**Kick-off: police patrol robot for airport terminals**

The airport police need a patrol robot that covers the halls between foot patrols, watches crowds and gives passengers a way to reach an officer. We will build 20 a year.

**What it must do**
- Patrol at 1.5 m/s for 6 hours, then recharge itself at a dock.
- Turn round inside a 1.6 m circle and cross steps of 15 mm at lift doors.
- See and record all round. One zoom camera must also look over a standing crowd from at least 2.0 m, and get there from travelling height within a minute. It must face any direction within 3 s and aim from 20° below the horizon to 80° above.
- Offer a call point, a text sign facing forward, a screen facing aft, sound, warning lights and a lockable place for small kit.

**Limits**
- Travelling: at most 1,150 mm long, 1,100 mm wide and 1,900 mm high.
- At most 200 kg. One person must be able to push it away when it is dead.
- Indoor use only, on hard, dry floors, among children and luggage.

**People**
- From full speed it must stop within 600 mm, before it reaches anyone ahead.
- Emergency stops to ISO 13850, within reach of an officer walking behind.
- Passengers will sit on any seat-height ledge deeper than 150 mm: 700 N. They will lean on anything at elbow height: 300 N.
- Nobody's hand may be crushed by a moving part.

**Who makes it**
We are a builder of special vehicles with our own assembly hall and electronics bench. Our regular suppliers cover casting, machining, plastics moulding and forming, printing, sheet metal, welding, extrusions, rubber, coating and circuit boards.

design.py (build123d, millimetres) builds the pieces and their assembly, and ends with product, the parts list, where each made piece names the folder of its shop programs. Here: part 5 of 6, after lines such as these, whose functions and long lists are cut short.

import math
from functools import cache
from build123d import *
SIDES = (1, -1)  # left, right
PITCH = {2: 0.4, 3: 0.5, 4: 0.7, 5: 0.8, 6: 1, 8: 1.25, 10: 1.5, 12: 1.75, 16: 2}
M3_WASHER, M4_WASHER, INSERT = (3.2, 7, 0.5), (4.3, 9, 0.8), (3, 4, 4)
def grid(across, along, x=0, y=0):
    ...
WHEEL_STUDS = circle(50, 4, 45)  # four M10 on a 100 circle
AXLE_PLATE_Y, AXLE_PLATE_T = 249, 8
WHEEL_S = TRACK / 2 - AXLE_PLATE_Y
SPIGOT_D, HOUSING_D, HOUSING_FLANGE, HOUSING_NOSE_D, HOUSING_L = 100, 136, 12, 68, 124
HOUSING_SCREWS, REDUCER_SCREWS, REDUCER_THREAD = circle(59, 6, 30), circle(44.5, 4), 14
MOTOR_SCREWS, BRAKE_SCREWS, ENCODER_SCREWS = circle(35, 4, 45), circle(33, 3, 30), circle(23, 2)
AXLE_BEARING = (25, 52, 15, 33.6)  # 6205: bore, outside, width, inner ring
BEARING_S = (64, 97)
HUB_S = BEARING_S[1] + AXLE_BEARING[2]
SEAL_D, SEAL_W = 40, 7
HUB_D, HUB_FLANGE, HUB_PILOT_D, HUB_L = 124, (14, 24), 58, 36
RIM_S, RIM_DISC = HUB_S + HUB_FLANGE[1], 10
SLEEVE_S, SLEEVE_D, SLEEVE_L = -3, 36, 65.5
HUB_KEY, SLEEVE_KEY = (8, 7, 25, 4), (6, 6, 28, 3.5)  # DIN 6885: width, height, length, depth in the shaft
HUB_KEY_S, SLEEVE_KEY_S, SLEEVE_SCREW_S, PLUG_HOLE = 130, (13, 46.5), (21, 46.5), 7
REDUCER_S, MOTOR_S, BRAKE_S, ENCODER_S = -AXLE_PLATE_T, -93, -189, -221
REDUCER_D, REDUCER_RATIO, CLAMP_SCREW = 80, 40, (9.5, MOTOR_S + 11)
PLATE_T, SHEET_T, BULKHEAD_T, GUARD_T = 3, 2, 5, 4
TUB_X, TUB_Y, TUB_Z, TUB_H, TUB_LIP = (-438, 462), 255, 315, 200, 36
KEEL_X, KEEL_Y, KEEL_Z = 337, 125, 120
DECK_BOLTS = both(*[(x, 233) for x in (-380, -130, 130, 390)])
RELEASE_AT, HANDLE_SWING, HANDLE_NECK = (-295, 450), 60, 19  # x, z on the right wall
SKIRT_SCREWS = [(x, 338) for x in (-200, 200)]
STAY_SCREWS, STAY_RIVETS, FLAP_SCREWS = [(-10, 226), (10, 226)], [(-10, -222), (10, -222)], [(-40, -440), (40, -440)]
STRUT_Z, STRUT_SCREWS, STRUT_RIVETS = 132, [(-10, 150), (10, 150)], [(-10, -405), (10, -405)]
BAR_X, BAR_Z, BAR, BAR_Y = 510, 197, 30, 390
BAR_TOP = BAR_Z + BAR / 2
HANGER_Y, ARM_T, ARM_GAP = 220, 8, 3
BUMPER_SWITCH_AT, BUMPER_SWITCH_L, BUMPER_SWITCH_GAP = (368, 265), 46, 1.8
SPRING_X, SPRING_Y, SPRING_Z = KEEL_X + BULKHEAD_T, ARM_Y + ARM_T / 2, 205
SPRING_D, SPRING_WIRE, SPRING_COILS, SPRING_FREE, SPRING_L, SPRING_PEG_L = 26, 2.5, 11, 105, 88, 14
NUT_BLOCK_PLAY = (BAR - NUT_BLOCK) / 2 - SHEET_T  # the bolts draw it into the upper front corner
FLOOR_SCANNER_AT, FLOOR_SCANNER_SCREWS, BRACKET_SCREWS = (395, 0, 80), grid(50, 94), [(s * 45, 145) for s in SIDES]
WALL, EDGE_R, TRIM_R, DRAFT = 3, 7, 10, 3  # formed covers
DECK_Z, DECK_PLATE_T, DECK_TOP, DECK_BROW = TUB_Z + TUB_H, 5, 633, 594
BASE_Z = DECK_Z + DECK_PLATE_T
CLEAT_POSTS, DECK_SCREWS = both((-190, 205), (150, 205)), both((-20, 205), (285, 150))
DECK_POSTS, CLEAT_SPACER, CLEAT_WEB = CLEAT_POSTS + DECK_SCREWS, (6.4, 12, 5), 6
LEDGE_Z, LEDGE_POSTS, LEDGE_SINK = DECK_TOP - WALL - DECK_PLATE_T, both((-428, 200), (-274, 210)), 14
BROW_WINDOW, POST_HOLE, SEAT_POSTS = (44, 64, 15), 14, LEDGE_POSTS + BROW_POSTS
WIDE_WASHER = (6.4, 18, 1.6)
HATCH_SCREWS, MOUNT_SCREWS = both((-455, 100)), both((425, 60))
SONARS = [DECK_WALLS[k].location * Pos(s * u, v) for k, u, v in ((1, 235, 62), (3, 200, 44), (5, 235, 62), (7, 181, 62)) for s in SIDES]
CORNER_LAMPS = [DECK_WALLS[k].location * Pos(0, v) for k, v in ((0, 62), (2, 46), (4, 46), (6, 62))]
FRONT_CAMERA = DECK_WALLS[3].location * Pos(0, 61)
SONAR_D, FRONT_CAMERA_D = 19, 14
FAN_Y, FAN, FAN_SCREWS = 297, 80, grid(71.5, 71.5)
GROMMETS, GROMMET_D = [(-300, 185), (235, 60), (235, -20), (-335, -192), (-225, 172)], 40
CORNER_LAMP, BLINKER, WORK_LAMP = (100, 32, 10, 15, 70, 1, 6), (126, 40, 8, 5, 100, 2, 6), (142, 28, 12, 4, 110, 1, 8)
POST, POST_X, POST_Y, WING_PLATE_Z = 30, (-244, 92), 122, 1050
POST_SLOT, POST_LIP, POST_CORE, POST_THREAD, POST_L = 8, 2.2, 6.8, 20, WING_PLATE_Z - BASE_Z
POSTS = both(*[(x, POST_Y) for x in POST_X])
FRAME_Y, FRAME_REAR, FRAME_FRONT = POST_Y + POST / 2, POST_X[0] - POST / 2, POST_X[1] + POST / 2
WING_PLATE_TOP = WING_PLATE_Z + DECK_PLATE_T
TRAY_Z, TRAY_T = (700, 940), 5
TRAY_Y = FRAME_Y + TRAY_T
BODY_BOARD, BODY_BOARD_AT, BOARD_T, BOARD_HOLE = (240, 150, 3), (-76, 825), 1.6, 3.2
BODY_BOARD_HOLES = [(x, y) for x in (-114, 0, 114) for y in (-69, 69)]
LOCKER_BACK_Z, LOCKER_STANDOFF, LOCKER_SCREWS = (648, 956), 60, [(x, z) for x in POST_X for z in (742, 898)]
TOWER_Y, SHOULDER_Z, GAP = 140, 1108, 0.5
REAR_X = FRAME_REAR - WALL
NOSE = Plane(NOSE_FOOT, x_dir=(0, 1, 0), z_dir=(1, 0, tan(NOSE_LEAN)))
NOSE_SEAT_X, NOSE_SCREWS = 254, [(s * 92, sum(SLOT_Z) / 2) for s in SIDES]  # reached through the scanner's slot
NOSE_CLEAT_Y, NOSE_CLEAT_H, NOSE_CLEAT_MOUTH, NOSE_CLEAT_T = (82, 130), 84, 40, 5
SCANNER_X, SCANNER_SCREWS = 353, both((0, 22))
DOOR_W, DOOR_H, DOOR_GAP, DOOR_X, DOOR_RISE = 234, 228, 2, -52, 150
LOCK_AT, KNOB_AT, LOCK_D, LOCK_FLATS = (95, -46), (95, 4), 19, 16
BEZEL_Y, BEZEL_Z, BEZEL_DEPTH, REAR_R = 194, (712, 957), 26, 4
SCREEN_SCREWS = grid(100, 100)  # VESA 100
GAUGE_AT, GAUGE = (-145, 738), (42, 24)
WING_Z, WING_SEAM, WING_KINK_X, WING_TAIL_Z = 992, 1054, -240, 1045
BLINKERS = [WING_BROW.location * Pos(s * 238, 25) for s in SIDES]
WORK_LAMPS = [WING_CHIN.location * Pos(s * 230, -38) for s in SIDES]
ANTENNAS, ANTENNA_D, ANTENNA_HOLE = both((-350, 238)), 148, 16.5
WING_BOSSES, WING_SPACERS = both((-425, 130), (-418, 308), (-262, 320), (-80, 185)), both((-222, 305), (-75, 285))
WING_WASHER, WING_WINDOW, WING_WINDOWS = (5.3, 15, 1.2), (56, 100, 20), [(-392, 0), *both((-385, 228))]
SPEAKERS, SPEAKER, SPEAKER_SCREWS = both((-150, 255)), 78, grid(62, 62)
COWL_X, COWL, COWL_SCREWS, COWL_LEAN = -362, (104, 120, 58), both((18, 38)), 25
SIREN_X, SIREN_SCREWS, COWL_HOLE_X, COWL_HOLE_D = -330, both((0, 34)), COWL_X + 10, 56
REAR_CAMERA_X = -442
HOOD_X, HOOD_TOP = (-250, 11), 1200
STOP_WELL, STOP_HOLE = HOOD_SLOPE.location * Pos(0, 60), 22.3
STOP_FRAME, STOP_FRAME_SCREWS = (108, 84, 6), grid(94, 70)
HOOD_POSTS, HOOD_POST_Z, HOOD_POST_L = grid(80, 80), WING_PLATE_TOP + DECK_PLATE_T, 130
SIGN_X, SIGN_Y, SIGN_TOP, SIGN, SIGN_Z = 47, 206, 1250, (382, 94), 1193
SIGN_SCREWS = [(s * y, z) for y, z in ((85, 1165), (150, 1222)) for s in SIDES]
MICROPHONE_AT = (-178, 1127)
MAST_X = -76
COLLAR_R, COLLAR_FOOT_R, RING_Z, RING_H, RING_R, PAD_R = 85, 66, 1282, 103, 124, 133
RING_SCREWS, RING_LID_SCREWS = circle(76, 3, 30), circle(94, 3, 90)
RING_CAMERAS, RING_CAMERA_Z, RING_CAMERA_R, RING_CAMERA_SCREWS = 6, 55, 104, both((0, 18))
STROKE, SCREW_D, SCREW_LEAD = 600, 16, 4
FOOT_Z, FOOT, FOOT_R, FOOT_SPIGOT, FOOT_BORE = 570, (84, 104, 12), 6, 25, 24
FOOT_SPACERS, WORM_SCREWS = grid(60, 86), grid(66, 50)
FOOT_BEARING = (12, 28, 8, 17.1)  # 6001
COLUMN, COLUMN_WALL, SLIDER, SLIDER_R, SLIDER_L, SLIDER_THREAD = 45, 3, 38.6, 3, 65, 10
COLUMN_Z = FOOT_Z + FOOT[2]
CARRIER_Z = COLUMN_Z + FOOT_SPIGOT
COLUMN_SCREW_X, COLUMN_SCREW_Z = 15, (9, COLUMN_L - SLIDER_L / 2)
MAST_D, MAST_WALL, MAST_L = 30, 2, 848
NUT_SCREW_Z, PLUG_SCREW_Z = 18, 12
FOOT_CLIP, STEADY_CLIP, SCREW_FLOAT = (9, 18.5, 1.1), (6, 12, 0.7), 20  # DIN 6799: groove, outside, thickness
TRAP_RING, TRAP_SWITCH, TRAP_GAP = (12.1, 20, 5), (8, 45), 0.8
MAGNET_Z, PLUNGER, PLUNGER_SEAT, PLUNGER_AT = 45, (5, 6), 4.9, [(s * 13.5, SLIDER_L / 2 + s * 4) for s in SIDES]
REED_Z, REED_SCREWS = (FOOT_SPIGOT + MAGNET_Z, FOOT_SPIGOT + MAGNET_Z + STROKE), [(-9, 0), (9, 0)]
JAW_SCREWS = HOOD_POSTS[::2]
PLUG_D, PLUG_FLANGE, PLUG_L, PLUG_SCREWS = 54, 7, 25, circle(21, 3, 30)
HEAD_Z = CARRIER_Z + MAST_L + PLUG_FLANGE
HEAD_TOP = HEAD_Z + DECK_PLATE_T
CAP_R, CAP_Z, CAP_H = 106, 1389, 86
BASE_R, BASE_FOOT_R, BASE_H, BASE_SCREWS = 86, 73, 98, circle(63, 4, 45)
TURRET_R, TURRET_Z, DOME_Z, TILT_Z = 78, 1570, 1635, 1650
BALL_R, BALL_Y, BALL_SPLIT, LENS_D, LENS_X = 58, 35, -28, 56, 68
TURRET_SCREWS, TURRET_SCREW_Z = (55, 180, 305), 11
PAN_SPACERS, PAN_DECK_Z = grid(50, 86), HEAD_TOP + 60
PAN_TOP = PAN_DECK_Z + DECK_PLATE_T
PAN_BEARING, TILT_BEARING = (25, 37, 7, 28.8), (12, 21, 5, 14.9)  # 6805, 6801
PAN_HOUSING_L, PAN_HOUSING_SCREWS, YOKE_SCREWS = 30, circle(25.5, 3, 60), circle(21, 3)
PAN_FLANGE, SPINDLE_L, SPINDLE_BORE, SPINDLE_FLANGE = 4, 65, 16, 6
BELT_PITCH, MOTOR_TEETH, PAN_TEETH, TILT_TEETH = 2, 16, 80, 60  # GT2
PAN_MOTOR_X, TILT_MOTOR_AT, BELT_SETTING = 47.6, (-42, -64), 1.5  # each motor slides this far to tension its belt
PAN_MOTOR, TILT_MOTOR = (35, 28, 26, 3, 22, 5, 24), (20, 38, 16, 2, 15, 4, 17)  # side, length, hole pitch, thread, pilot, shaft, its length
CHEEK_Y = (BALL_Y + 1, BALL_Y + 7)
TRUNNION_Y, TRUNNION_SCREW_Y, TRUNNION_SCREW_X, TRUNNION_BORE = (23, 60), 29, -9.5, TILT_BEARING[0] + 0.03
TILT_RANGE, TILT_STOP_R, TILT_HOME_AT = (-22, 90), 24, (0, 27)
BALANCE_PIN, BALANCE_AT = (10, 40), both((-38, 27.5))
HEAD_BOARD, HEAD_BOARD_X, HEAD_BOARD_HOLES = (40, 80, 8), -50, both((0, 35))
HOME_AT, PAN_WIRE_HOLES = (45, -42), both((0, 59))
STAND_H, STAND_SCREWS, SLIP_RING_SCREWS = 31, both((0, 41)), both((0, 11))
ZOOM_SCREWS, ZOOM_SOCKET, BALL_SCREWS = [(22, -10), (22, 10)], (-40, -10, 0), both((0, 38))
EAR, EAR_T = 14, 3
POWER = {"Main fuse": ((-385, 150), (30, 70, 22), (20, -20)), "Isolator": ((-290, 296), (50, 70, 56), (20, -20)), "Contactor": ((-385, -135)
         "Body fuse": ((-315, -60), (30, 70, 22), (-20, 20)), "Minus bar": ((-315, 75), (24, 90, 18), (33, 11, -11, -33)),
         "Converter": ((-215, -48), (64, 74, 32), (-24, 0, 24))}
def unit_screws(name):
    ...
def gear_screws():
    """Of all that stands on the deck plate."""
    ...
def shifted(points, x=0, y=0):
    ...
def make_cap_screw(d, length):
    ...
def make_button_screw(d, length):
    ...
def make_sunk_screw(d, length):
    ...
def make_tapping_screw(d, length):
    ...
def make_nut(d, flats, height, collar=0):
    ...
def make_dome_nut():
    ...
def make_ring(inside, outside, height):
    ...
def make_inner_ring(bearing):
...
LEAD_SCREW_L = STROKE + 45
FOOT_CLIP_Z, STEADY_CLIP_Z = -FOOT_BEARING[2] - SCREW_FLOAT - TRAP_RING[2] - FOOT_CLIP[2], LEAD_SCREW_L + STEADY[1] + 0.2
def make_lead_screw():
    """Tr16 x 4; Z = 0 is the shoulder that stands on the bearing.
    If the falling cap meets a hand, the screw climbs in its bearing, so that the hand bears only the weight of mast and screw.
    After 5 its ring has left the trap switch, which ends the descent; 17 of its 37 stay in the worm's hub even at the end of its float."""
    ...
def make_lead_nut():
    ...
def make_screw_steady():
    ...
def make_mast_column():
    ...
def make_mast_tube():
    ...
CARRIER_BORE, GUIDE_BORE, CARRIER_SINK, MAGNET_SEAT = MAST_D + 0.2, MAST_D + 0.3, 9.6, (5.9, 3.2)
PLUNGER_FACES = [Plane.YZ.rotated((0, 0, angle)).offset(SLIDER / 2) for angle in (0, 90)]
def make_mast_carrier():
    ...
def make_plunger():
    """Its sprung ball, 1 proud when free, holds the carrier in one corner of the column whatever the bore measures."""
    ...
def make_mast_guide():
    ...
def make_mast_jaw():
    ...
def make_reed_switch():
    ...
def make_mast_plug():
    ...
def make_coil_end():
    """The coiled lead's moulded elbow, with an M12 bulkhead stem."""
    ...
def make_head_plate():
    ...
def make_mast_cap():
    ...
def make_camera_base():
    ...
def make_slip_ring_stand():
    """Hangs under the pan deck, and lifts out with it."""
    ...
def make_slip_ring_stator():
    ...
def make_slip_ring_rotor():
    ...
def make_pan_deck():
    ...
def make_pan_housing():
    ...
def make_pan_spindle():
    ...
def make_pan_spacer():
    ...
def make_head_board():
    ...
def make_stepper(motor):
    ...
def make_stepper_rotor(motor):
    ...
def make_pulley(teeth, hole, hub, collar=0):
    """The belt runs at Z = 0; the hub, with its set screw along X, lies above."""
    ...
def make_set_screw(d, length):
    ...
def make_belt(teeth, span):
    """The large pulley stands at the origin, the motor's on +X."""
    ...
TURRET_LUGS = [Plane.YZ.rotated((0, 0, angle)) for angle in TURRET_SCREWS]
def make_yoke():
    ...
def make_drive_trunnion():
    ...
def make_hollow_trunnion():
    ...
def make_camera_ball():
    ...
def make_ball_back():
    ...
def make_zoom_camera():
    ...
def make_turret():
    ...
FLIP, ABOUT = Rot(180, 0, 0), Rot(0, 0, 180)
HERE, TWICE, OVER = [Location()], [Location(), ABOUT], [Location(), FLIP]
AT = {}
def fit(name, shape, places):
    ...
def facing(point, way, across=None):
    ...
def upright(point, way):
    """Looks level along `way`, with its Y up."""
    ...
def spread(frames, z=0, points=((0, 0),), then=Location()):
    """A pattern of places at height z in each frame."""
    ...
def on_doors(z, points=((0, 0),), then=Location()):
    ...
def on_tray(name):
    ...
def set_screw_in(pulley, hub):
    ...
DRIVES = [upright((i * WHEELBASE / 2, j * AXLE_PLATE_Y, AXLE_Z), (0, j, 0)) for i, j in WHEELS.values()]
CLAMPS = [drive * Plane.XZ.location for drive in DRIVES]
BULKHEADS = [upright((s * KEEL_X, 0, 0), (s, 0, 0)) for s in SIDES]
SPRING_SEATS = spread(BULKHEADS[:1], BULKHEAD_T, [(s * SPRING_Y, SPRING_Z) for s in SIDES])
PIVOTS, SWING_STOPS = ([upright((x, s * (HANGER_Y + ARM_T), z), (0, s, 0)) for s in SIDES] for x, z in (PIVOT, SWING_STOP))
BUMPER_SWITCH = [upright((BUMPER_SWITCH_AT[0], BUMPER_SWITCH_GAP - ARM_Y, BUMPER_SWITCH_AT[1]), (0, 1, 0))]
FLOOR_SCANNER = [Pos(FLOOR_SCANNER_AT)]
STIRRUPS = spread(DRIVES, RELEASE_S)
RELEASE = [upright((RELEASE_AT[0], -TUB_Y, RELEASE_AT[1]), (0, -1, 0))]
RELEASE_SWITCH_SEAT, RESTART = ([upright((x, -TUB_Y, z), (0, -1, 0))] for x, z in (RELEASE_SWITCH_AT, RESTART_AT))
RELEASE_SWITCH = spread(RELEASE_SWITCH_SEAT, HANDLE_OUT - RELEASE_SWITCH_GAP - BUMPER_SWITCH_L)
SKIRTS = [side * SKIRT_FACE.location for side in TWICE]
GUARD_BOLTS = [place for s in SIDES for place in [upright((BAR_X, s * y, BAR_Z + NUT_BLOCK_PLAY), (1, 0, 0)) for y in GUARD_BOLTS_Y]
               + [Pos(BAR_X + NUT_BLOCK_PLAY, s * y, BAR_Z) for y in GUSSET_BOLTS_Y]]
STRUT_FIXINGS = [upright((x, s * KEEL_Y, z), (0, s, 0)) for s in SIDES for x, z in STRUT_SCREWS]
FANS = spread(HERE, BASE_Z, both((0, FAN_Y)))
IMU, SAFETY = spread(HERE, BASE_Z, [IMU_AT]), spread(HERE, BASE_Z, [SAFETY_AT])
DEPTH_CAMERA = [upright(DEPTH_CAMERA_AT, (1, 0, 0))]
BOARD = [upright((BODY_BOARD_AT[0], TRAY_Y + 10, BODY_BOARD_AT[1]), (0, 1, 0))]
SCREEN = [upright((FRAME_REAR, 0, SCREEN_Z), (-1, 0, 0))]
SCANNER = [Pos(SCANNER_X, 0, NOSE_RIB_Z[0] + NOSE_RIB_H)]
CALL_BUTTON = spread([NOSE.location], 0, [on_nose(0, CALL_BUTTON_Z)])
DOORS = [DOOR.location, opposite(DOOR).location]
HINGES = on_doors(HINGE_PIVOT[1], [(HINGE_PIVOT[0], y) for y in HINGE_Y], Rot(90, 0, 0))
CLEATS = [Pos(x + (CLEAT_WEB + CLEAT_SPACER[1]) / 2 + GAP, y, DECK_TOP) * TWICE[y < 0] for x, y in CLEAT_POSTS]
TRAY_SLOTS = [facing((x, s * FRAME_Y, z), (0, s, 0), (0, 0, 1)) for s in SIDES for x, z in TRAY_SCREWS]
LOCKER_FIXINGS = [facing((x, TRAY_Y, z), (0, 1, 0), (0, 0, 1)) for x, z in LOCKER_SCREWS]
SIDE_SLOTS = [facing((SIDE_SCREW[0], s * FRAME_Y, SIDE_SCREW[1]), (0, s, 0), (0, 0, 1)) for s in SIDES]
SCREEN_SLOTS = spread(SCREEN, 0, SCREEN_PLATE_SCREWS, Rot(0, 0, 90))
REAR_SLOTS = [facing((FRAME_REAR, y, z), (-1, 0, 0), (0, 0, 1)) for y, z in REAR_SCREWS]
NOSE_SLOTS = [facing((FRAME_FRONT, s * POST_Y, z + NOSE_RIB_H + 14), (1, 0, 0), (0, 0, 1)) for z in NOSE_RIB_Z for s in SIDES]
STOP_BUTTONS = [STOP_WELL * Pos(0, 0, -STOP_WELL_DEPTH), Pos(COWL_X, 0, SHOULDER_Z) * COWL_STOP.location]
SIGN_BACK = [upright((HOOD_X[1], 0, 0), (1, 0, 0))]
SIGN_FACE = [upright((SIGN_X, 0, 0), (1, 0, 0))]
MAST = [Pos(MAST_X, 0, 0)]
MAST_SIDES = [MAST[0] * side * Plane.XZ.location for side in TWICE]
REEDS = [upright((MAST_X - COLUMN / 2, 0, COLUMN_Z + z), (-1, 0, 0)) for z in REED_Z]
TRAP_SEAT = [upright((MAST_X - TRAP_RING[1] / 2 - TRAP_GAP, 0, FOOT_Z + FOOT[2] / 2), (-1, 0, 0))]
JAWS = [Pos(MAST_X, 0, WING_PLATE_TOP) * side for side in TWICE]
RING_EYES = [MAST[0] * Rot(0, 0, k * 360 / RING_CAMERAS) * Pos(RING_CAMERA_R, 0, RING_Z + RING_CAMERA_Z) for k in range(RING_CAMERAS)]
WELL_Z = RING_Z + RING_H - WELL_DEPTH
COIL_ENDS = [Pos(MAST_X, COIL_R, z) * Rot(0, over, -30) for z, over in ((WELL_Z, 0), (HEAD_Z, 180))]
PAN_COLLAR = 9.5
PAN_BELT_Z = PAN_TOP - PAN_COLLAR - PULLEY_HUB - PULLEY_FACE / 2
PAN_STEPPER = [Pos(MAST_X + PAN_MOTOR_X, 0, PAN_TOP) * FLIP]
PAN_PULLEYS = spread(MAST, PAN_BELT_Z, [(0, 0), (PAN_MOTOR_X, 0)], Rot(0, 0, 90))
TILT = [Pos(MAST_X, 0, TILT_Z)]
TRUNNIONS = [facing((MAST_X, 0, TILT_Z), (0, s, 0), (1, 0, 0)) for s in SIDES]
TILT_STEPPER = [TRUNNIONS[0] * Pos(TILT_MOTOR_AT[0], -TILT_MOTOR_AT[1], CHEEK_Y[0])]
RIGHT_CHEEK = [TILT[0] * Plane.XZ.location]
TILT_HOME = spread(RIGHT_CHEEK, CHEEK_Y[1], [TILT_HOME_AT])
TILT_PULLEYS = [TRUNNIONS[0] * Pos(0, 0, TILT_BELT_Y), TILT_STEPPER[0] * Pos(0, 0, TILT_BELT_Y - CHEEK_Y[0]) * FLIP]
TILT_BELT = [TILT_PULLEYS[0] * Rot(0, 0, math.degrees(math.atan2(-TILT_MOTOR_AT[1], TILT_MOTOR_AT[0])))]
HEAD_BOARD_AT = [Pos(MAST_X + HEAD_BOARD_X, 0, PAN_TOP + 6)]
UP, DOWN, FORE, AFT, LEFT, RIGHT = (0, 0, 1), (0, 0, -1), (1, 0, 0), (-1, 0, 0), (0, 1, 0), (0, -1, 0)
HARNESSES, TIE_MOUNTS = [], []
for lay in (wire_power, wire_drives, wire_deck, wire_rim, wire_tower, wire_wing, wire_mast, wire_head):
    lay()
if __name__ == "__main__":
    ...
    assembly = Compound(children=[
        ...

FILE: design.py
        *fit("Axle bearing inner", make_inner_ring(AXLE_BEARING), [drive * Pos(0, 0, s) for drive in DRIVES for s in BEARING_S]),  # Axle bearing inner
        *fit("Axle bearing outer", make_outer_ring(AXLE_BEARING), [drive * Pos(0, 0, s) for drive in DRIVES for s in BEARING_S]),  # Axle bearing outer
        *fit("Circlip", make_circlip(), spread(DRIVES, HUB_S)),  # Circlip
        *fit("Shaft seal", make_ring(SEAL_D, AXLE_BEARING[1], SEAL_W), spread(DRIVES, HOUSING_L - SEAL_W)),  # Shaft seal
        *fit("Hub", make_hub(), spread(DRIVES, HUB_S)),  # Hub
        *fit("Hub key", make_key(HUB_KEY), spread(DRIVES, HUB_KEY_S, [(AXLE_KEYS[1][1], 0)])),  # Hub key
        *fit("Axle washer", make_ring(17, 40, 6), spread(DRIVES, HUB_S + HUB_L)),  # Axle washer
        *fit("Axle nut", make_nut(16, 24, 14.8, 4.8), spread(DRIVES, HUB_S + HUB_L + 6)),  # Axle nut
        *fit("Coupling sleeve", make_coupling_sleeve(), spread(DRIVES, SLEEVE_S)),  # Coupling sleeve
        *fit("Sleeve key", make_key(SLEEVE_KEY), [drive * Pos(AXLE_KEYS[0][1], 0, s) for drive in DRIVES for s in SLEEVE_KEY_S]),  # Sleeve key
        *fit("Sleeve screw", make_set_screw(5, 6), [drive * facing((AXLE_KEYS[0][1] + SLEEVE_KEY[1] + 6, 0, s), FORE) for drive in DRIVES for s in SLEEVE_SCREW_S]),  # Sleeve screw
        *fit("Housing plug", make_ring(0, PLUG_HOLE, 5), [drive * facing((HOUSING_NOSE_D / 2 - 5.5, 0, SLEEVE_SCREW_S[0]), FORE) for drive in DRIVES]),  # Housing plug
        *fit("Reducer case", make_reducer_case(), DRIVES),  # Reducer case
        *fit("Reducer carrier", make_reducer_carrier(), DRIVES),  # Reducer carrier
        *fit("Reducer sun", make_reducer_sun(), DRIVES),  # Reducer sun
        *fit("Reducer screw", make_cap_screw(5, 20), spread(DRIVES, REDUCER_S - 8, REDUCER_SCREWS, FLIP)),  # Reducer screw
        *fit("Clamp screw", make_cap_screw(3, 10), spread(CLAMPS, -3, [CLAMP_SCREW], FLIP)),  # Clamp screw
        *fit("Reducer plug", make_ring(0, PLUG_HOLE, 5), spread(CLAMPS, -25, [CLAMP_SCREW], FLIP)),  # Reducer plug
        *fit("Motor stator", make_motor_stator(), DRIVES),  # Motor stator
        *fit("Motor rotor", make_motor_rotor(), DRIVES),  # Motor rotor
        *fit("Motor screw", make_cap_screw(5, 16), spread(DRIVES, MOTOR_S - 8, MOTOR_SCREWS, FLIP)),  # Motor screw
        *fit("Motor seal", make_motor_seal(), [drive * Pos(0, 0, KEEL_Y - AXLE_PLATE_Y) * half for drive in DRIVES for half in TWICE]),  # Motor seal
        *fit("Brake body", make_brake_body(), DRIVES),  # Brake body
        *fit("Brake disc", make_brake_disc(), DRIVES),  # Brake disc
        *fit("Brake screw", make_cap_screw(4, 40), spread(DRIVES, ENCODER_S, BRAKE_SCREWS, FLIP)),  # Brake screw
        *fit("Release stirrup", make_release_stirrup(), STIRRUPS),  # Release stirrup
        *fit("Release rod", make_release_rod(), spread(STIRRUPS, 0, [(0, 44)], Rot(-90, 0, 0))),  # Release rod
        *fit("Release case", make_release_case(), RELEASE),  # Release case
        *fit("Release drum", make_release_drum(), RELEASE),  # Release drum
        *fit("Release handle", make_release_handle(), RELEASE),  # Release handle
        *fit("Handle screw", make_button_screw(4, 8), spread(RELEASE, 20)),  # Handle screw
        *fit("Release nut", make_nut(HANDLE_NECK, 22, 3), RELEASE),  # Release nut
        *fit("Release switch", make_ring(0, 12, BUMPER_SWITCH_L), RELEASE_SWITCH),  # Release switch
        *fit("Release switch nut", make_nut(12, 17, 3), RELEASE_SWITCH_SEAT + spread(RELEASE_SWITCH_SEAT, -PLATE_T, then=FLIP)),  # Release switch nut
        *fit("Restart switch", make_restart_switch(), RESTART),  # Restart switch
        *fit("Restart switch nut", make_nut(22, 27, 3), spread(RESTART, -PLATE_T, then=FLIP)),  # Restart switch nut
        *fit("Encoder", make_encoder(), DRIVES),  # Encoder
        *fit("Encoder screw", make_button_screw(3, 8), spread(DRIVES, ENCODER_S - 2, ENCODER_SCREWS, FLIP)),  # Encoder screw
        *fit("Wheel stud", make_cap_screw(10, 30), spread(DRIVES, HUB_S + HUB_FLANGE[0], WHEEL_STUDS, FLIP)),  # Wheel stud
        *fit("Rim", make_rim(), spread(DRIVES, WHEEL_S)),  # Rim
        *fit("Tyre", make_tyre(), spread(DRIVES, WHEEL_S)),  # Tyre
        *fit("Wheel nut", make_dome_nut(), spread(DRIVES, RIM_S + RIM_DISC, WHEEL_STUDS)),  # Wheel nut
        *fit("Hub cap", make_hub_cap(), spread(DRIVES, RIM_S + RIM_DISC)),  # Hub cap
        *fit("Skirt", make_skirt(), TWICE),  # Skirt
        *fit("Skirt stay", make_skirt_stay(), TWICE),  # Skirt stay
        *fit("Skirt strut", make_skirt_strut(), TWICE),  # Skirt strut
        *fit("Strut screw", make_button_screw(5, 10), spread(STRUT_FIXINGS, SHEET_T)),  # Strut screw
        *fit("Skirt flap", make_skirt_flap(), spread(SKIRTS, SHEET_T / 2, [(0, FLAP_SCREWS[0][1])])),  # Skirt flap
        *fit("Stay rivet", make_rivet(2 * SHEET_T), spread(SKIRTS, SHEET_T / 2, STAY_RIVETS + STRUT_RIVETS)),  # Stay rivet
        *fit("Flap screw", make_button_screw(4, 12), spread(SKIRTS, SHEET_T / 2 + PLATE_T, FLAP_SCREWS)),  # Flap screw
        *fit("Flap nut", make_nut(4, 7, 3.2, 1.8), spread(SKIRTS, -SHEET_T / 2, FLAP_SCREWS, FLIP)),  # Flap nut
        *fit("Skirt screw", make_button_screw(5, 8), spread(TWICE, DECK_Z - SHEET_T, SKIRT_SCREWS, FLIP)),  # Skirt screw
        *fit("Stay screw", make_button_screw(5, 10), spread(TWICE, TUB_Z - SHEET_T, STAY_SCREWS, FLIP)),  # Stay screw
        *fit("Bush", make_bush(), spread(PIVOTS, ARM_GAP, then=FLIP)),  # Bush
        *fit("Bumper spring", make_bumper_spring(), SPRING_SEATS),  # Bumper spring
        *fit("Spring peg", make_spring_peg(), SPRING_SEATS),  # Spring peg
        *fit("Peg screw", make_button_screw(6, 20), spread(SPRING_SEATS, SPRING_PEG_L)),  # Peg screw
        *fit("Bumper arm", make_bumper_arm(), [Plane.XZ.offset(-s * SPRING_Y).location for s in SIDES]),  # Bumper arm
        *fit("Pivot screw", make_shoulder_screw(), PIVOTS),  # Pivot screw
        *fit("Stop screw", make_shoulder_screw(), SWING_STOPS),  # Stop screw
        *fit("Bumper switch", make_ring(0, 12, BUMPER_SWITCH_L), BUMPER_SWITCH),  # Bumper switch
        *fit("Bumper switch nut", make_nut(12, 17, 3), spread(BUMPER_SWITCH, ARM_T + ARM_GAP - BUMPER_SWITCH_GAP)),  # Bumper switch nut
        *fit("Scanner bracket", make_scanner_bracket(), HERE),  # Scanner bracket
        *fit("Bracket screw", make_button_screw(6, 12), spread(BULKHEADS[:1], BULKHEAD_T + GUARD_T, BRACKET_SCREWS)),  # Bracket screw
        *fit("Floor scanner", make_floor_scanner(), FLOOR_SCANNER),  # Floor scanner
        *fit("Floor scanner screw", make_button_screw(4, 8), spread(FLOOR_SCANNER, EAR_T, FLOOR_SCANNER_SCREWS)),  # Floor scanner screw
        *fit("Bumper bar", make_bumper_bar(), [Pos(BAR_X, 0, BAR_Z)]),  # Bumper bar
        *fit("Bar plug", make_bar_plug(), [upright((BAR_X, s * BAR_Y, BAR_Z), (0, s, 0)) for s in SIDES]),  # Bar plug
        *fit("Safety edge", make_safety_edge(), [Pos(BAR_X + BAR / 2, 0, BAR_Z)]),  # Safety edge
        *fit("Left guard", make_left_guard(), HERE),  # Left guard
        *fit("Right guard", make_right_guard(), HERE),  # Right guard
        *fit("Guard top", make_guard_top(), [Pos(0, 0, BAR_TOP + GUARD_T / 2) * over for over in OVER]),  # Guard top
        *fit("Left guard foot", make_left_guard_foot(), HERE),  # Left guard foot
        *fit("Right guard foot", make_right_guard_foot(), HERE),  # Right guard foot
        *fit("Guard bolt", make_button_screw(6, 16), spread(GUARD_BOLTS, BAR / 2 + GUARD_T)),  # Guard bolt
        *fit("Nut block", make_nut_block(), [Pos(BAR_X + NUT_BLOCK_PLAY, 0, BAR_Z + NUT_BLOCK_PLAY) * side for side in TWICE]),  # Nut block
        *fit("Deck plate", make_deck_plate(), spread(HERE, DECK_Z)),  # Deck plate
        *fit("Deck bolt", make_button_screw(6, 16), spread(HERE, BASE_Z, DECK_BOLTS)),  # Deck bolt
        *fit("Grommet", make_grommet(GROMMET_D, 32, DECK_PLATE_T), spread(HERE, BASE_Z, GROMMETS)),  # Grommet
        *fit("Deck standoff", make_standoff(6, 10, DECK_TOP - WALL - BASE_Z, 12), spread(HERE, BASE_Z, DECK_POSTS)),  # Deck standoff
        *fit("Ledge standoff", make_standoff(6, 10, LEDGE_Z - BASE_Z, 12), spread(HERE, BASE_Z, SEAT_POSTS)),  # Ledge standoff

        *fit("Ledge plate", make_ledge_plate(), spread(HERE, LEDGE_Z)),  # Ledge plate
        *fit("Brow plate", make_brow_plate(), spread(HERE, LEDGE_Z)),  # Brow plate
        *fit("Ledge screw", make_sunk_screw(6, 16), spread(HERE, LEDGE_Z + DECK_PLATE_T - 0.28, SEAT_POSTS)),  # Ledge screw
        *fit("Standoff nut", make_nut(6, 10, 5.2, 1.8), spread(HERE, DECK_Z, DECK_POSTS + SEAT_POSTS + shifted(FOOT_SPACERS, MAST_X), FLIP)),  # Standoff nut
        *fit("Fan", make_fan(), FANS),  # Fan
        *fit("Fan screw", make_button_screw(4, 30), spread(FANS, 25, FAN_SCREWS)),  # Fan screw
        *fit("Main fuse", make_power_gear("Main fuse"), spread(HERE, BASE_Z, POWER["Main fuse"][:1])),  # Main fuse
        *fit("Isolator", make_power_gear("Isolator"), spread(HERE, BASE_Z, POWER["Isolator"][:1])),  # Isolator
        *fit("Contactor", make_power_gear("Contactor"), spread(HERE, BASE_Z, POWER["Contactor"][:1])),  # Contactor
        *fit("Body fuse", make_power_gear("Body fuse"), spread(HERE, BASE_Z, POWER["Body fuse"][:1])),  # Body fuse
        *fit("Minus bar", make_power_gear("Minus bar"), spread(HERE, BASE_Z, POWER["Minus bar"][:1])),  # Minus bar
        *fit("Converter", make_power_gear("Converter"), spread(HERE, BASE_Z, POWER["Converter"][:1])),  # Converter
        *fit("Safety controller", make_unit("Safety controller"), SAFETY),  # Safety controller
        *fit("Inertial unit", make_unit("Inertial unit"), IMU),  # Inertial unit
        *fit("Gear screw", make_button_screw(4, 8), spread(HERE, BASE_Z + EAR_T, gear_screws())),  # Gear screw
        *fit("Camera mount", make_camera_mount(), HERE),  # Camera mount
        *fit("Mount screw", make_button_screw(4, 8), spread(HERE, BASE_Z + WALL, MOUNT_SCREWS)),  # Mount screw
        *fit("Depth camera", make_depth_camera(), DEPTH_CAMERA),  # Depth camera
        *fit("Depth camera screw", make_button_screw(3, 8), spread(DEPTH_CAMERA, -WALL, [(s * 22.5, 0) for s in SIDES], FLIP)),  # Depth camera screw
        *fit("Deck cover", make_deck_cover(), HERE),  # Deck cover
        *fit("Deck washer", make_ring(*WIDE_WASHER), spread(HERE, DECK_TOP, DECK_SCREWS)),  # Deck washer
        *fit("Deck screw", make_button_screw(6, 16), spread(HERE, DECK_TOP + WIDE_WASHER[2], DECK_SCREWS)),  # Deck screw
        *fit("Sonar", make_flush_sensor(SONAR_D, "JST PH 3"), SONARS),  # Sonar
        *fit("Front camera", make_flush_sensor(FRONT_CAMERA_D), [FRONT_CAMERA]),  # Front camera
        *fit("Corner lamp", make_lamp(CORNER_LAMP), CORNER_LAMPS),  # Corner lamp
        *fit("Corner lamp washer", make_ring(*M3_WASHER), spread(CORNER_LAMPS, -WALL, [(s * CORNER_LAMP[4] / 2, 0) for s in SIDES], FLIP)),  # Corner lamp washer
        *fit("Corner lamp screw", make_button_screw(3, 8), spread(AT["Corner lamp washer"], M3_WASHER[2])),  # Corner lamp screw
        *fit("Rear hatch", make_rear_hatch(), spread(HERE, DECK_Z)),  # Rear hatch
        *fit("Hatch screw", make_button_screw(5, 8), spread(HERE, DECK_Z - SHEET_T, HATCH_SCREWS, FLIP)),  # Hatch screw
        *fit("Frame post", make_frame_post(), spread(HERE, BASE_Z, POSTS)),  # Frame post
        *fit("Post foot screw", make_button_screw(8, 20), spread(HERE, DECK_Z, POSTS, FLIP)),  # Post foot screw
        *fit("Post head screw", make_button_screw(8, 20), spread(HERE, WING_PLATE_TOP, POSTS)),  # Post head screw
        *fit("Slot nut", make_slot_nut(), spread(TRAY_SLOTS + SIDE_SLOTS + SCREEN_SLOTS + REAR_SLOTS + NOSE_SLOTS, -POST_LIP)),  # Slot nut
        *fit("Left tray", make_left_tray(), [Plane.XZ.offset(-TRAY_Y).location]),  # Left tray
        *fit("Right tray", make_right_tray(), [Plane.XZ.offset(FRAME_Y).location]),  # Right tray
        *fit("Tray screw", make_button_screw(5, 12), spread(TRAY_SLOTS, TRAY_T)),  # Tray screw
        *fit("Computer", make_unit("Computer"), on_tray("Computer")),  # Computer
        *fit("Video recorder", make_unit("Video recorder"), on_tray("Video recorder")),  # Video recorder
        *fit("Router", make_unit("Router"), on_tray("Router")),  # Router
        *fit("Amplifier", make_unit("Amplifier"), on_tray("Amplifier")),  # Amplifier
        *fit("Left unit screw", make_button_screw(4, 8), [p for name in ("Router", "Amplifier") for p in spread(on_tray(name), EAR_T, unit_screws(name))]),  # Left unit screw
        *fit("Right unit screw", make_button_screw(4, 8), [p for name in ("Computer", "Video recorder") for p in spread(on_tray(name), EAR_T, unit_screws(name))]),  # Right unit screw
        *fit("Body board", make_body_board(), BOARD),  # Body board
        *fit("Board standoff", make_standoff(3, 5.5, 10, 6), spread(BOARD, -10, BODY_BOARD_HOLES)),  # Board standoff
        *fit("Board screw", make_button_screw(3, 6), spread(BOARD, BOARD_T, BODY_BOARD_HOLES)),  # Board screw
        *fit("Locker standoff", make_standoff(4, 7, LOCKER_STANDOFF, 6), LOCKER_FIXINGS),  # Locker standoff
        *fit("Locker back", make_locker_back(), [Plane.XZ.offset(-TRAY_Y - LOCKER_STANDOFF - WALL).location]),  # Locker back
        *fit("Locker screw", make_button_screw(4, 10), spread(LOCKER_FIXINGS, LOCKER_STANDOFF + WALL)),  # Locker screw
        *fit("Screen plate", make_screen_plate(), SCREEN),  # Screen plate
        *fit("Screen plate screw", make_button_screw(5, 10), spread(SCREEN_SLOTS, PLATE_T)),  # Screen plate screw
        *fit("Screen", make_screen(), spread(SCREEN, PLATE_T)),  # Screen
        *fit("Screen screw", make_button_screw(4, 10), spread(SCREEN, 0, SCREEN_SCREWS, FLIP)),  # Screen screw
        *fit("Scanner shelf", make_scanner_shelf(), HERE),  # Scanner shelf
        *fit("Nose bracket", make_nose_bracket(), HERE),  # Nose bracket
        *fit("Shelf screw", make_cap_screw(5, 12), spread(NOSE_SLOTS, 5)),  # Shelf screw
        *fit("Scanner", make_scanner(), SCANNER),  # Scanner
        *fit("Scanner screw", make_button_screw(4, 10), spread(SCANNER, -4, SCANNER_SCREWS, FLIP)),  # Scanner screw
        *fit("Nose cover", make_nose_cover(), [NOSE.location]),  # Nose cover
        *fit("Left nose cleat", make_left_nose_cleat(), HERE),  # Left nose cleat
        *fit("Right nose cleat", make_right_nose_cleat(), HERE),  # Right nose cleat
        *fit("Nose screw", make_tapping_screw(4.2, 16), spread([Plane.YZ.location], NOSE_SEAT_X + NOSE_CLEAT_T, NOSE_SCREWS)),  # Nose screw
        *fit("Call button", make_call_button(), CALL_BUTTON),  # Call button
        *fit("Call button nut", make_nut(22, 27, 3), spread(CALL_BUTTON, -WALL, then=FLIP)),  # Call button nut
        *fit("Left cover", make_left_cover(), HERE),  # Left cover
        *fit("Right cover", make_right_cover(), HERE),  # Right cover
        *fit("Side screw", make_button_screw(5, 10), spread(SIDE_SLOTS, WALL)),  # Side screw
        *fit("Cover cleat", make_cover_cleat(), CLEATS),  # Cover cleat
        *fit("Cleat spacer", make_ring(*CLEAT_SPACER), spread(HERE, DECK_TOP, CLEAT_POSTS)),  # Cleat spacer
        *fit("Cleat washer", make_ring(*WIDE_WASHER), spread(AT["Cleat spacer"], CLEAT_SPACER[2])),  # Cleat washer
        *fit("Cleat screw", make_button_screw(6, 20), spread(AT["Cleat washer"], WIDE_WASHER[2])),  # Cleat screw
        *fit("Door", make_door(), [DOORS[0], DOORS[1] * Pos(0, 0, -WALL) * FLIP]),  # Door
        *fit("Door stop", make_door_stop(), on_doors(-WALL, [(DOOR_W / 2 + 5, 0)])),  # Door stop
        *fit("Hinge block", make_hinge_block(), HINGES),  # Hinge block
        *fit("Hinge arm", make_hinge_arm(), HINGES),  # Hinge arm
        *fit("Hinge pin", make_ring(0, 4, 50), spread(HINGES, -25)),  # Hinge pin
        *fit("Lock barrel", make_lock_barrel(), on_doors(0, [LOCK_AT])),  # Lock barrel
        *fit("Lock plug", make_lock_plug(), on_doors(0, [LOCK_AT])),  # Lock plug
        *fit("Lock cam", make_lock_cam(), on_doors(0, [LOCK_AT])),  # Lock cam
        *fit("Cam screw", make_button_screw(4, 8), on_doors(-18.2, [LOCK_AT], FLIP)),  # Cam screw
        *fit("Lock nut", make_nut(LOCK_D, 22, 3), on_doors(-WALL, [LOCK_AT], FLIP)),  # Lock nut
        *fit("Door knob", make_door_knob(), on_doors(0, [KNOB_AT])),  # Door knob
        *fit("Knob screw", make_button_screw(4, 10), on_doors(-WALL, [KNOB_AT], FLIP)),  # Knob screw
        *fit("Rear cover", make_rear_cover(), HERE),  # Rear cover
        *fit("Rear cover screw", make_button_screw(5, 10), spread(REAR_SLOTS, WALL)),  # Rear cover screw
        *fit("Battery gauge", make_battery_gauge(), [upright((REAR_X - BEZEL_DEPTH, *GAUGE_AT), (-1, 0, 0))]),  # Battery gauge
        *fit("Wing plate", make_wing_plate(), spread(HERE, WING_PLATE_Z)),  # Wing plate
        *fit("Wing top", make_wing_top(), HERE),  # Wing top
        *fit("Wing bottom", make_wing_bottom(), HERE),  # Wing bottom
        *fit("Wing standoff", make_standoff(5, 8, WING_PLATE_Z - WING_Z - WALL, 8), spread(HERE, WING_PLATE_Z, WING_SPACERS, FLIP)),  # Wing standoff
        *fit("Wing washer", make_ring(*WING_WASHER), spread(HERE, WING_Z, WING_SPACERS, FLIP)),  # Wing washer
        *fit("Wing screw", make_button_screw(5, 12), spread(AT["Wing washer"], WING_WASHER[2])),  # Wing screw
        *fit("Wing boss", make_wing_boss(), spread(HERE, WING_PLATE_TOP, WING_BOSSES)),  # Wing boss
        *fit("Boss screw", make_tapping_screw(4.2, 16), spread(HERE, WING_PLATE_Z, WING_BOSSES, FLIP)),  # Boss screw
        *fit("Blinker", make_lamp(BLINKER), BLINKERS),  # Blinker
        *fit("Blinker washer", make_ring(*M3_WASHER), spread(BLINKERS, -WALL, [(s * BLINKER[4] / 2, 0) for s in SIDES], FLIP)),  # Blinker washer
        *fit("Blinker screw", make_button_screw(3, 8), spread(AT["Blinker washer"], M3_WASHER[2])),  # Blinker screw
        *fit("Work lamp", make_lamp(WORK_LAMP), WORK_LAMPS),  # Work lamp
        *fit("Work lamp washer", make_ring(*M3_WASHER), spread(WORK_LAMPS, -WALL, [(s * WORK_LAMP[4] / 2, 0) for s in SIDES], FLIP)),  # Work lamp washer
        *fit("Work lamp screw", make_button_screw(3, 8), spread(AT["Work lamp washer"], M3_WASHER[2])),  # Work lamp screw
        *fit("Antenna", make_antenna(), spread(HERE, SHOULDER_Z, ANTENNAS)),  # Antenna
        *fit("Antenna nut", make_nut(16, 22, 3), spread(HERE, SHOULDER_Z - WALL, ANTENNAS, FLIP)),  # Antenna nut
        *fit("Speaker", make_speaker(), spread(HERE, WING_PLATE_TOP, SPEAKERS)),  # Speaker
        *fit("Siren", make_siren(), [Pos(SIREN_X, 0, WING_PLATE_TOP)]),  # Siren
        *fit("Sounder screw", make_button_screw(4, 8), spread(AT["Speaker"], 2, SPEAKER_SCREWS) + spread(AT["Siren"], EAR_T, SIREN_SCREWS)),  # Sounder screw
        *fit("Cowl", make_cowl(), [Pos(COWL_X, 0, SHOULDER_Z)]),  # Cowl
        *fit("Cowl screw", make_tapping_screw(4.2, 13), spread(AT["Cowl"], -WALL, COWL_SCREWS, FLIP)),  # Cowl screw
        *fit("Stop button", make_stop_button(), STOP_BUTTONS),  # Stop button
        *fit("Stop button nut", make_nut(22, 27, 3), spread(STOP_BUTTONS, -WALL, then=FLIP)),  # Stop button nut
        *fit("Stop frame", make_stop_frame(), [STOP_WELL]),  # Stop frame
        *fit("Stop frame screw", make_tapping_screw(2.9, 9.5), spread([STOP_WELL], SHEET_T, STOP_FRAME_SCREWS)),  # Stop frame screw
        *fit("Rear camera", make_rear_camera(), [Pos(REAR_CAMERA_X, 0, SHOULDER_Z)]),  # Rear camera
        *fit("Rear camera nut", make_nut(12, 17, 3), spread(AT["Rear camera"], -WALL, then=FLIP)),  # Rear camera nut
        *fit("Hood", make_hood(), HERE),  # Hood
        *fit("Sign housing", make_sign_housing(), HERE),  # Sign housing
        *fit("Sign bezel", make_sign_bezel(), SIGN_FACE),  # Sign bezel
        *fit("Text sign", make_text_sign(), spread(SIGN_BACK, WALL, [(0, SIGN_Z)])),  # Text sign
        *fit("Sign washer", make_ring(*M4_WASHER), spread(SIGN_BACK, -WALL, SIGN_SCREWS[:2], FLIP) + spread(SIGN_BACK, 0, SIGN_SCREWS[2:], FLIP)),  # Sign washer
        *fit("Sign screw", make_button_screw(4, 12), spread(AT["Sign washer"], M4_WASHER[2])),  # Sign screw
        *fit("Microphone", make_microphone(), spread(SIGN_FACE, WALL, [MICROPHONE_AT])),  # Microphone
        *fit("Microphone nut", make_nut(12, 17, 3), spread(SIGN_FACE, 0, [MICROPHONE_AT], FLIP)),  # Microphone nut
        *fit("Mast collar", make_mast_collar(), spread(MAST, HOOD_TOP)),  # Mast collar
        *fit("Collar screw", make_button_screw(5, 20), spread(MAST, HOOD_TOP + WALL, HOOD_POSTS)),  # Collar screw
        *fit("Camera ring", make_camera_ring(), spread(MAST, RING_Z)),  # Camera ring
        *fit("Ring screw", make_tapping_screw(4.2, 13), spread(MAST, RING_Z + WALL, RING_SCREWS)),  # Ring screw
        *fit("Ring camera", make_ring_camera(), RING_EYES),  # Ring camera
        *fit("Ring camera screw", make_tapping_screw(2.9, 9.5), spread(RING_EYES, -11, RING_CAMERA_SCREWS)),  # Ring camera screw
        *fit("Ring lid", make_ring_lid(), spread(MAST, RING_Z + RING_H)),  # Ring lid
        *fit("Ring lid screw", make_tapping_screw(4.2, 13), spread(MAST, RING_Z + RING_H, RING_LID_SCREWS)),  # Ring lid screw
        *fit("Wiper", make_ring(MAST_D, 38, 5), spread(MAST, WELL_Z)),  # Wiper
        *fit("Foot standoff", make_standoff(6, 10, FOOT_Z - BASE_Z, 12), spread(MAST, BASE_Z, FOOT_SPACERS)),  # Foot standoff
        *fit("Mast foot", make_mast_foot(), spread(MAST, FOOT_Z)),  # Mast foot
        *fit("Foot screw", make_cap_screw(6, 20), spread(MAST, COLUMN_Z, FOOT_SPACERS)),  # Foot screw
        *fit("Worm gearbox", make_worm_gearbox(), spread(MAST, FOOT_Z)),  # Worm gearbox
        *fit("Worm output", make_worm_output(), spread(MAST, FOOT_Z)),  # Worm output
        *fit("Worm screw", make_cap_screw(5, 20), spread(MAST, COLUMN_Z, WORM_SCREWS)),  # Worm screw
        *fit("Foot bearing inner", make_inner_ring(FOOT_BEARING), spread(MAST, CARRIER_Z - 1 - FOOT_BEARING[2])),  # Foot bearing inner
        *fit("Foot bearing outer", make_outer_ring(FOOT_BEARING), spread(MAST, CARRIER_Z - 1 - FOOT_BEARING[2])),  # Foot bearing outer
        *fit("Lead screw", make_lead_screw(), spread(MAST, CARRIER_Z - 1)),  # Lead screw
        *fit("Lead nut", make_lead_nut(), spread(MAST, CARRIER_Z)),  # Lead nut
        *fit("Screw steady", make_screw_steady(), spread(MAST, CARRIER_Z - 1 + LEAD_SCREW_L)),  # Screw steady
        *fit("Foot clip", make_e_clip(*FOOT_CLIP), spread(AT["Lead screw"], FOOT_CLIP_Z)),  # Foot clip
        *fit("Trap ring", make_ring(*TRAP_RING), spread(AT["Foot clip"], FOOT_CLIP[2])),  # Trap ring
        *fit("Trap switch", make_ring(0, *TRAP_SWITCH), TRAP_SEAT),  # Trap switch
        *fit("Trap switch nut", make_nut(8, 13, 3), spread(TRAP_SEAT, (FOOT[0] - TRAP_RING[1]) / 2 - TRAP_GAP)),  # Trap switch nut
        *fit("Steady clip", make_e_clip(*STEADY_CLIP), spread(AT["Lead screw"], STEADY_CLIP_Z)),  # Steady clip
        *fit("Mast column", make_mast_column(), spread(MAST, COLUMN_Z)),  # Mast column
        *fit("Column screw", make_button_screw(4, 12), spread(MAST_SIDES, COLUMN / 2, [(COLUMN_SCREW_X, COLUMN_Z + z) for z in COLUMN_SCREW_Z])),  # Column screw
        *fit("Mast tube", make_mast_tube(), spread(MAST, CARRIER_Z)),  # Mast tube
        *fit("Mast carrier", make_mast_carrier(), spread(MAST, CARRIER_Z)),  # Mast carrier
        *fit("Carrier plunger", make_plunger(), spread([Pos(MAST_X, 0, CARRIER_Z) * face.location for face in PLUNGER_FACES], 0, PLUNGER_AT)),  # Carrier plunger
        *fit("Carrier screw", make_sunk_screw(4, 10), spread(MAST_SIDES, SLIDER / 2 - 0.32, [(0, CARRIER_Z + NUT_SCREW_Z)])),  # Carrier screw
        *fit("Mast guide", make_mast_guide(), spread(MAST, CARRIER_Z + SLIDER_L + STROKE)),  # Mast guide
        *fit("Magnet", make_ring(0, 6, 3), [facing((MAST_X + MAGNET_SEAT[1] - SLIDER / 2, 0, CARRIER_Z + MAGNET_Z), (-1, 0, 0)), *spread(MAST, TURRET_Z, [HOME_AT])]),  # Magnet
        *fit("Tilt magnet", make_ring(0, 6, 3), spread(RIGHT_CHEEK, BALL_Y - 3, [TILT_HOME_AT])),  # Tilt magnet
        *fit("Reed switch", make_reed_switch(), REEDS),  # Reed switch
        *fit("Reed screw", make_button_screw(3, 5), spread(REEDS, 3, REED_SCREWS)),  # Reed screw
        *fit("Mast jaw", make_mast_jaw(), JAWS),  # Mast jaw
        *fit("Hood standoff", make_standoff(5, 8, HOOD_POST_L, 10), spread(JAWS, DECK_PLATE_T, JAW_SCREWS)),  # Hood standoff
        *fit("Mast plug", make_mast_plug(), spread(MAST, CARRIER_Z + MAST_L)),  # Mast plug
        *fit("Plug screw", make_button_screw(4, 10), spread(MAST_SIDES, MAST_D / 2, [(0, CARRIER_Z + MAST_L - PLUG_SCREW_Z)])),  # Plug screw
        *fit("Coil end", make_coil_end(), COIL_ENDS),  # Coil end
        *fit("Coil nut", make_nut(12, 17, 3), [end * Pos(0, 0, -grip) * FLIP for end, grip in zip(COIL_ENDS, (WALL - GAP, DECK_PLATE_T))]),  # Coil nut
        *fit("Head plate", make_head_plate(), spread(MAST, HEAD_Z)),  # Head plate
        *fit("Head plate screw", make_button_screw(4, 12), spread(MAST, HEAD_TOP, PLUG_SCREWS)),  # Head plate screw
        *fit("Mast cap", make_mast_cap(), spread(MAST, CAP_Z)),  # Mast cap
        *fit("Camera base", make_camera_base(), spread(MAST, CAP_Z + CAP_H)),  # Camera base
        *fit("Base screw", make_button_screw(4, 16), spread(MAST, CAP_Z + CAP_H + WALL, BASE_SCREWS)),  # Base screw
        *fit("Slip ring stand", make_slip_ring_stand(), spread(MAST, HEAD_TOP)),  # Slip ring stand
        *fit("Stand screw", make_button_screw(4, 8), spread(MAST, PAN_DECK_Z - WALL, STAND_SCREWS, FLIP)),  # Stand screw
        *fit("Slip ring stator", make_slip_ring_stator(), spread(MAST, HEAD_TOP + STAND_H)),  # Slip ring stator
        *fit("Slip ring rotor", make_slip_ring_rotor(), spread(MAST, HEAD_TOP + STAND_H)),  # Slip ring rotor
        *fit("Slip ring bush", make_ring(5.8, SPINDLE_BORE + 0.5, 7), spread(MAST, HEAD_TOP + STAND_H + 29)),  # Slip ring bush
        *fit("Slip ring screw", make_tapping_screw(2.9, 9.5), spread(MAST, HEAD_TOP + STAND_H + 2, SLIP_RING_SCREWS)),  # Slip ring screw
        *fit("Pan standoff", make_standoff(4, 7, PAN_DECK_Z - HEAD_TOP, 6), spread(MAST, HEAD_TOP, PAN_SPACERS)),  # Pan standoff
        *fit("Pan deck", make_pan_deck(), spread(MAST, PAN_DECK_Z)),  # Pan deck
        *fit("Pan deck screw", make_button_screw(4, 12), spread(MAST, PAN_TOP, PAN_SPACERS)),  # Pan deck screw
        *fit("Pan housing", make_pan_housing(), spread(MAST, PAN_TOP)),  # Pan housing
        *fit("Pan housing screw", make_cap_screw(3, 10), spread(MAST, PAN_DECK_Z, PAN_HOUSING_SCREWS, FLIP)),  # Pan housing screw
        *fit("Pan bearing inner", make_inner_ring(PAN_BEARING), [Pos(MAST_X, 0, PAN_TOP + z) for z in (0, PAN_HOUSING_L - PAN_BEARING[2])]),  # Pan bearing inner
        *fit("Pan bearing outer", make_outer_ring(PAN_BEARING), AT["Pan bearing inner"]),  # Pan bearing outer
        *fit("Pan spindle", make_pan_spindle(), spread(MAST, TURRET_Z)),  # Pan spindle
        *fit("Pan spacer", make_pan_spacer(), spread(MAST, PAN_TOP + PAN_BEARING[2])),  # Pan spacer
        *fit("Pan motor", make_stepper(PAN_MOTOR), PAN_STEPPER),  # Pan motor
        *fit("Pan rotor", make_stepper_rotor(PAN_MOTOR), PAN_STEPPER),  # Pan rotor
        *fit("Pan motor washer", make_ring(*M3_WASHER), spread(PAN_STEPPER, DECK_PLATE_T, grid(PAN_MOTOR[2], PAN_MOTOR[2]))),  # Pan motor washer
        *fit("Pan motor screw", make_button_screw(3, 10), spread(AT["Pan motor washer"], M3_WASHER[2])),  # Pan motor screw
        *fit("Pan pulley", make_pulley(PAN_TEETH, PAN_BEARING[0], 33, PAN_COLLAR), PAN_PULLEYS[:1]),  # Pan pulley
        *fit("Pan pinion", make_pulley(MOTOR_TEETH, PAN_MOTOR[5], 13), PAN_PULLEYS[1:]),  # Pan pinion
        *fit("Pan belt", make_belt(PAN_TEETH, PAN_MOTOR_X), spread(MAST, PAN_BELT_Z)),  # Pan belt
        *fit("Home switch", make_ring(0, 8, 45), spread(MAST, TURRET_Z - 48, [HOME_AT])),  # Home switch
        *fit("Home switch nut", make_nut(8, 13, 3), spread(MAST, PAN_TOP, [HOME_AT]) + spread(MAST, PAN_DECK_Z, [HOME_AT], FLIP)),  # Home switch nut
        *fit("Head board", make_head_board(), HEAD_BOARD_AT),  # Head board
        *fit("Head board standoff", make_standoff(3, 5.5, 6, 6), spread(HEAD_BOARD_AT, -6, HEAD_BOARD_HOLES)),  # Head board standoff
        *fit("Head board screw", make_button_screw(3, 6), spread(HEAD_BOARD_AT, BOARD_T, HEAD_BOARD_HOLES)),  # Head board screw
        *fit("Yoke", make_yoke(), spread(MAST, TURRET_Z)),  # Yoke
        *fit("Yoke screw", make_button_screw(4, 10), spread(MAST, TURRET_Z + 4, YOKE_SCREWS)),  # Yoke screw
        *fit("Tilt bearing inner", make_inner_ring(TILT_BEARING), spread(TRUNNIONS, CHEEK_Y[1] - TILT_BEARING[2])),  # Tilt bearing inner
        *fit("Tilt bearing outer", make_outer_ring(TILT_BEARING), AT["Tilt bearing inner"]),  # Tilt bearing outer
        *fit("Drive trunnion", make_drive_trunnion(), spread(TRUNNIONS[:1], TRUNNION_Y[0])),  # Drive trunnion
        *fit("Hollow trunnion", make_hollow_trunnion(), spread(TRUNNIONS[1:], TRUNNION_Y[0])),  # Hollow trunnion
        *fit("Trunnion screw", make_cap_screw(3, 6), [facing((MAST_X + TRUNNION_SCREW_X, s * TRUNNION_SCREW_Y, TILT_Z), AFT) for s in SIDES]),  # Trunnion screw
        *fit("Tilt stop insert", make_insert(), spread(RIGHT_CHEEK, CHEEK_Y[1], [(TILT_STOP_R, 0)])),  # Tilt stop insert
        *fit("Tilt stop screw", make_cap_screw(3, 10), AT["Tilt stop insert"]),  # Tilt stop screw
        *fit("Tilt switch", make_reed_switch(), TILT_HOME),  # Tilt switch
        *fit("Tilt switch washer", make_ring(*M3_WASHER), spread(TILT_HOME, 3, REED_SCREWS)),  # Tilt switch washer
        *fit("Tilt switch screw", make_tapping_screw(2.9, 9.5), spread(AT["Tilt switch washer"], M3_WASHER[2])),  # Tilt switch screw
        *fit("Tilt motor", make_stepper(TILT_MOTOR), TILT_STEPPER),  # Tilt motor
        *fit("Tilt rotor", make_stepper_rotor(TILT_MOTOR), TILT_STEPPER),  # Tilt rotor
        *fit("Tilt motor screw", make_cap_screw(2, 8), spread(TILT_STEPPER, CHEEK_Y[1] - CHEEK_Y[0], grid(TILT_MOTOR[2], TILT_MOTOR[2]))),  # Tilt motor screw
        *fit("Tilt pulley", make_pulley(TILT_TEETH, 8, 16), TILT_PULLEYS[:1]),  # Tilt pulley
        *fit("Tilt pinion", make_pulley(MOTOR_TEETH, TILT_MOTOR[5], 12), TILT_PULLEYS[1:]),  # Tilt pinion

        *fit("Tilt belt", make_belt(TILT_TEETH, math.hypot(*TILT_MOTOR_AT)), TILT_BELT),  # Tilt belt
        *fit("Set screw", make_set_screw(3, 4), [set_screw_in(pulley, hub) for pulley, hub in zip(PAN_PULLEYS + TILT_PULLEYS, (33, 13, 16, 12))]),  # Set screw
        *fit("Camera ball", make_camera_ball(), TILT),  # Camera ball
        *fit("Ball back", make_ball_back(), TILT),  # Ball back
        *fit("Balance pin", make_dowel(*BALANCE_PIN), spread(RIGHT_CHEEK, -BALANCE_PIN[1] / 2, BALANCE_AT)),  # Balance pin
        *fit("Back screw", make_tapping_screw(2.9, 9.5), spread([TILT[0] * Plane.YZ.location], BALL_SPLIT - 2.5, BALL_SCREWS, FLIP)),  # Back screw
        *fit("Zoom camera", make_zoom_camera(), TILT),  # Zoom camera
        *fit("Zoom screw", make_cap_screw(3, 8), spread(TRUNNIONS[:1], 22, ZOOM_SCREWS)),  # Zoom screw
        *fit("Lens glass", make_ring(0, 48, 2), spread([TILT[0] * Plane.YZ.location], LENS_X - 4)),  # Lens glass
        *fit("Turret", make_turret(), spread(MAST, TURRET_Z)),  # Turret
        *fit("Turret screw", make_tapping_screw(2.9, 9.5), spread([MAST[0] * lug.location for lug in TURRET_LUGS], TURRET_R, [(0, TURRET_Z + TURRET_SCREW_Z)])),  # Turret screw
        *fit("Tie mount", make_tie_mount(), [place for _, place in TIE_MOUNTS]),  # Tie mount
    ])

    def of(name, share=0, shares=1):
        """The copies of a piece, or one of several equal shares of them."""
        size = len(AT[name]) // shares
        return [f"{name}-{k + 1}" for k in range(share * size, (share + 1) * size)]

    def every(*names, share=0, shares=1):
        return [copy for name in names for copy in of(name, share, shares)]

    def place_of(copy):
        name, _, number = copy.rpartition("-")
        return Plane(AT[name][int(number) - 1])

    def joined(name, hosts, how):
        """Equal shares of a piece's copies, each on the next of its hosts."""
        return [[copy, host, how] for k, host in enumerate(hosts) for copy in of(name, k, len(hosts))]

    def put(copies, way=None, travel=60):
        step = {"put": [copies] if isinstance(copies, str) else copies}
        return [{**step, "from": list(way), "travel": travel} if way else step]

    def along(copies, travel=50, way=1):
        """Each copy goes in along its own axis."""
        axes = {}
        for copy in [copies] if isinstance(copies, str) else copies:
            axes.setdefault(tuple(round(way * v, 6) + 0 for v in place_of(copy).z_dir), []).append(copy)
        return [step for axis, same in axes.items() for step in put(same, axis, travel)]

    def in_turn(*names, share=0, shares=1, travel=50):
        return [step for name in names for step in along(of(name, share, shares), travel)]

    def mounts_on(*hosts):
        return [copy for copy, (host, _) in zip(of("Tie mount"), TIE_MOUNTS) if host[:-2] in hosts]

    def mounts(*hosts):
        return along(mounts_on(*hosts), 12)

    def group(name, steps, way=None, travel=0, path=None):
        """Built on the bench, then fitted as one."""
        return [{"group": name, "steps": steps}] + ([{"put": ["@" + name], "path": path}] if path else put("@" + name, way, travel))

    def threads(d, points, start, end, male=False, pitch=None, on=Plane.XY):
        return [{"male": male, "d": d, "pitch": pitch or PITCH[d], "from": on.from_local_coords((x, y, start)), "to": on.from_local_coords((x, y, end))} for x, y in points]

    def axial(d, start, end, male=False, pitch=None):
        return threads(d, [(0, 0)], start, end, male, pitch)

    def made(material, finish, *names, **more):
        return {name: {"folder": name.lower().replace(" ", "_"), "material": material, "finish": finish, **more} for name in names}

    def standard(size, *names, finish="stainless steel"):
        return {name: {"bought": size, "finish": finish} for name in names}

    def bought(name, material, finish, grams, tapped=(), **more):
        return {"bought": name, "material": material, "finish": finish, "grams": grams, **({"threads": tapped} if tapped else {}), **more}

    def standoff(d, length, stud, grams):
        return bought(f"hexagon standoff M{d} x {length}, male-female", "steel", "zinc steel", grams, axial(d, 0, -stud, True) + axial(d, length, length - min(2.5 * d, length - 1)))

    def panel_nut(d, pitch, grams):
        return bought(f"panel nut M{d} x {pitch}", "brass", "nickel", grams, axial(d, 0, 3, pitch=pitch))

    def lamp(name, finish, grams, size):
        return bought(name, "PC", finish, grams, threads(3, [(s * size[4] / 2, 0) for s in SIDES], 0, 5.5))

    BLACK, WHITE = "#17181a paint", "#eceeee paint"
    MOTOR, REDUCER = "brushless servo motor 48 V 400 W, 3000 rpm, 1.27 N m, 60 frame, IP65", "planetary reducer 80, two stages, 40:1, 110 N m, IP65"
    BRAKE, WORM = "spring-applied brake 1 N m, 24 V 11 W, bore 10, with hand release", "worm gear motor 24 V 60 W, 20:1, 200 rpm, 2 N m, hollow shaft 10, with Hall encoder"
    HANDLE = "key-locked lever control for two Bowden cables, 15 mm of pull, with a detent at each end"
    LEAD_SCREW, SLIP_RING, LOCK = "lead screw Tr16x4 with bronze nut", "capsule slip ring 12.5, 10 ways of 2 A and one 100BASE-TX channel", "cam lock 19 x 16, cranked cam 32"
    PAN_STEPPER_NAME, TILT_STEPPER_NAME = "stepper motor NEMA 14, 35 x 28, 0.12 N m, 0.7 A", "stepper motor NEMA 8, 20 x 38, 0.03 N m, 0.6 A"

    pieces = {
        **made("mild steel S235", BLACK, "Chassis tub", "Front plate", "Keel", "Bulkhead", "Axle plate", "Axle web", "Heel", "Battery rail", "Keel door", "Lower rear plate", "Upper rear plate",
               "Driver pad", "Skirt", "Skirt stay", "Skirt strut", "Bumper bar", "Left guard", "Right guard", "Guard top", "Bumper hanger", "Bumper arm", "Scanner bracket",
               "Battery wedge", "Battery lug"),
        **made("mild steel S235", "zinc steel", "Nut block"),
        **made("rubber EPDM", "black rubber", "Motor seal", "Skirt flap"),
        **made("foam", "black rubber", "Left guard foot", "Right guard foot"),
        **made("stainless steel 304", "stainless steel", "Lashing eye"),
        **made("spring steel", "blackened steel", "Bumper spring"),
        **made("alloy steel 42CrMo4", "blackened steel", "Axle"),
        **made("steel C45", "blackened steel", "Hub", "Coupling sleeve"),
        **made("aluminium 6061-T6", "black anodised aluminium", "Bearing housing", "Deck plate"),
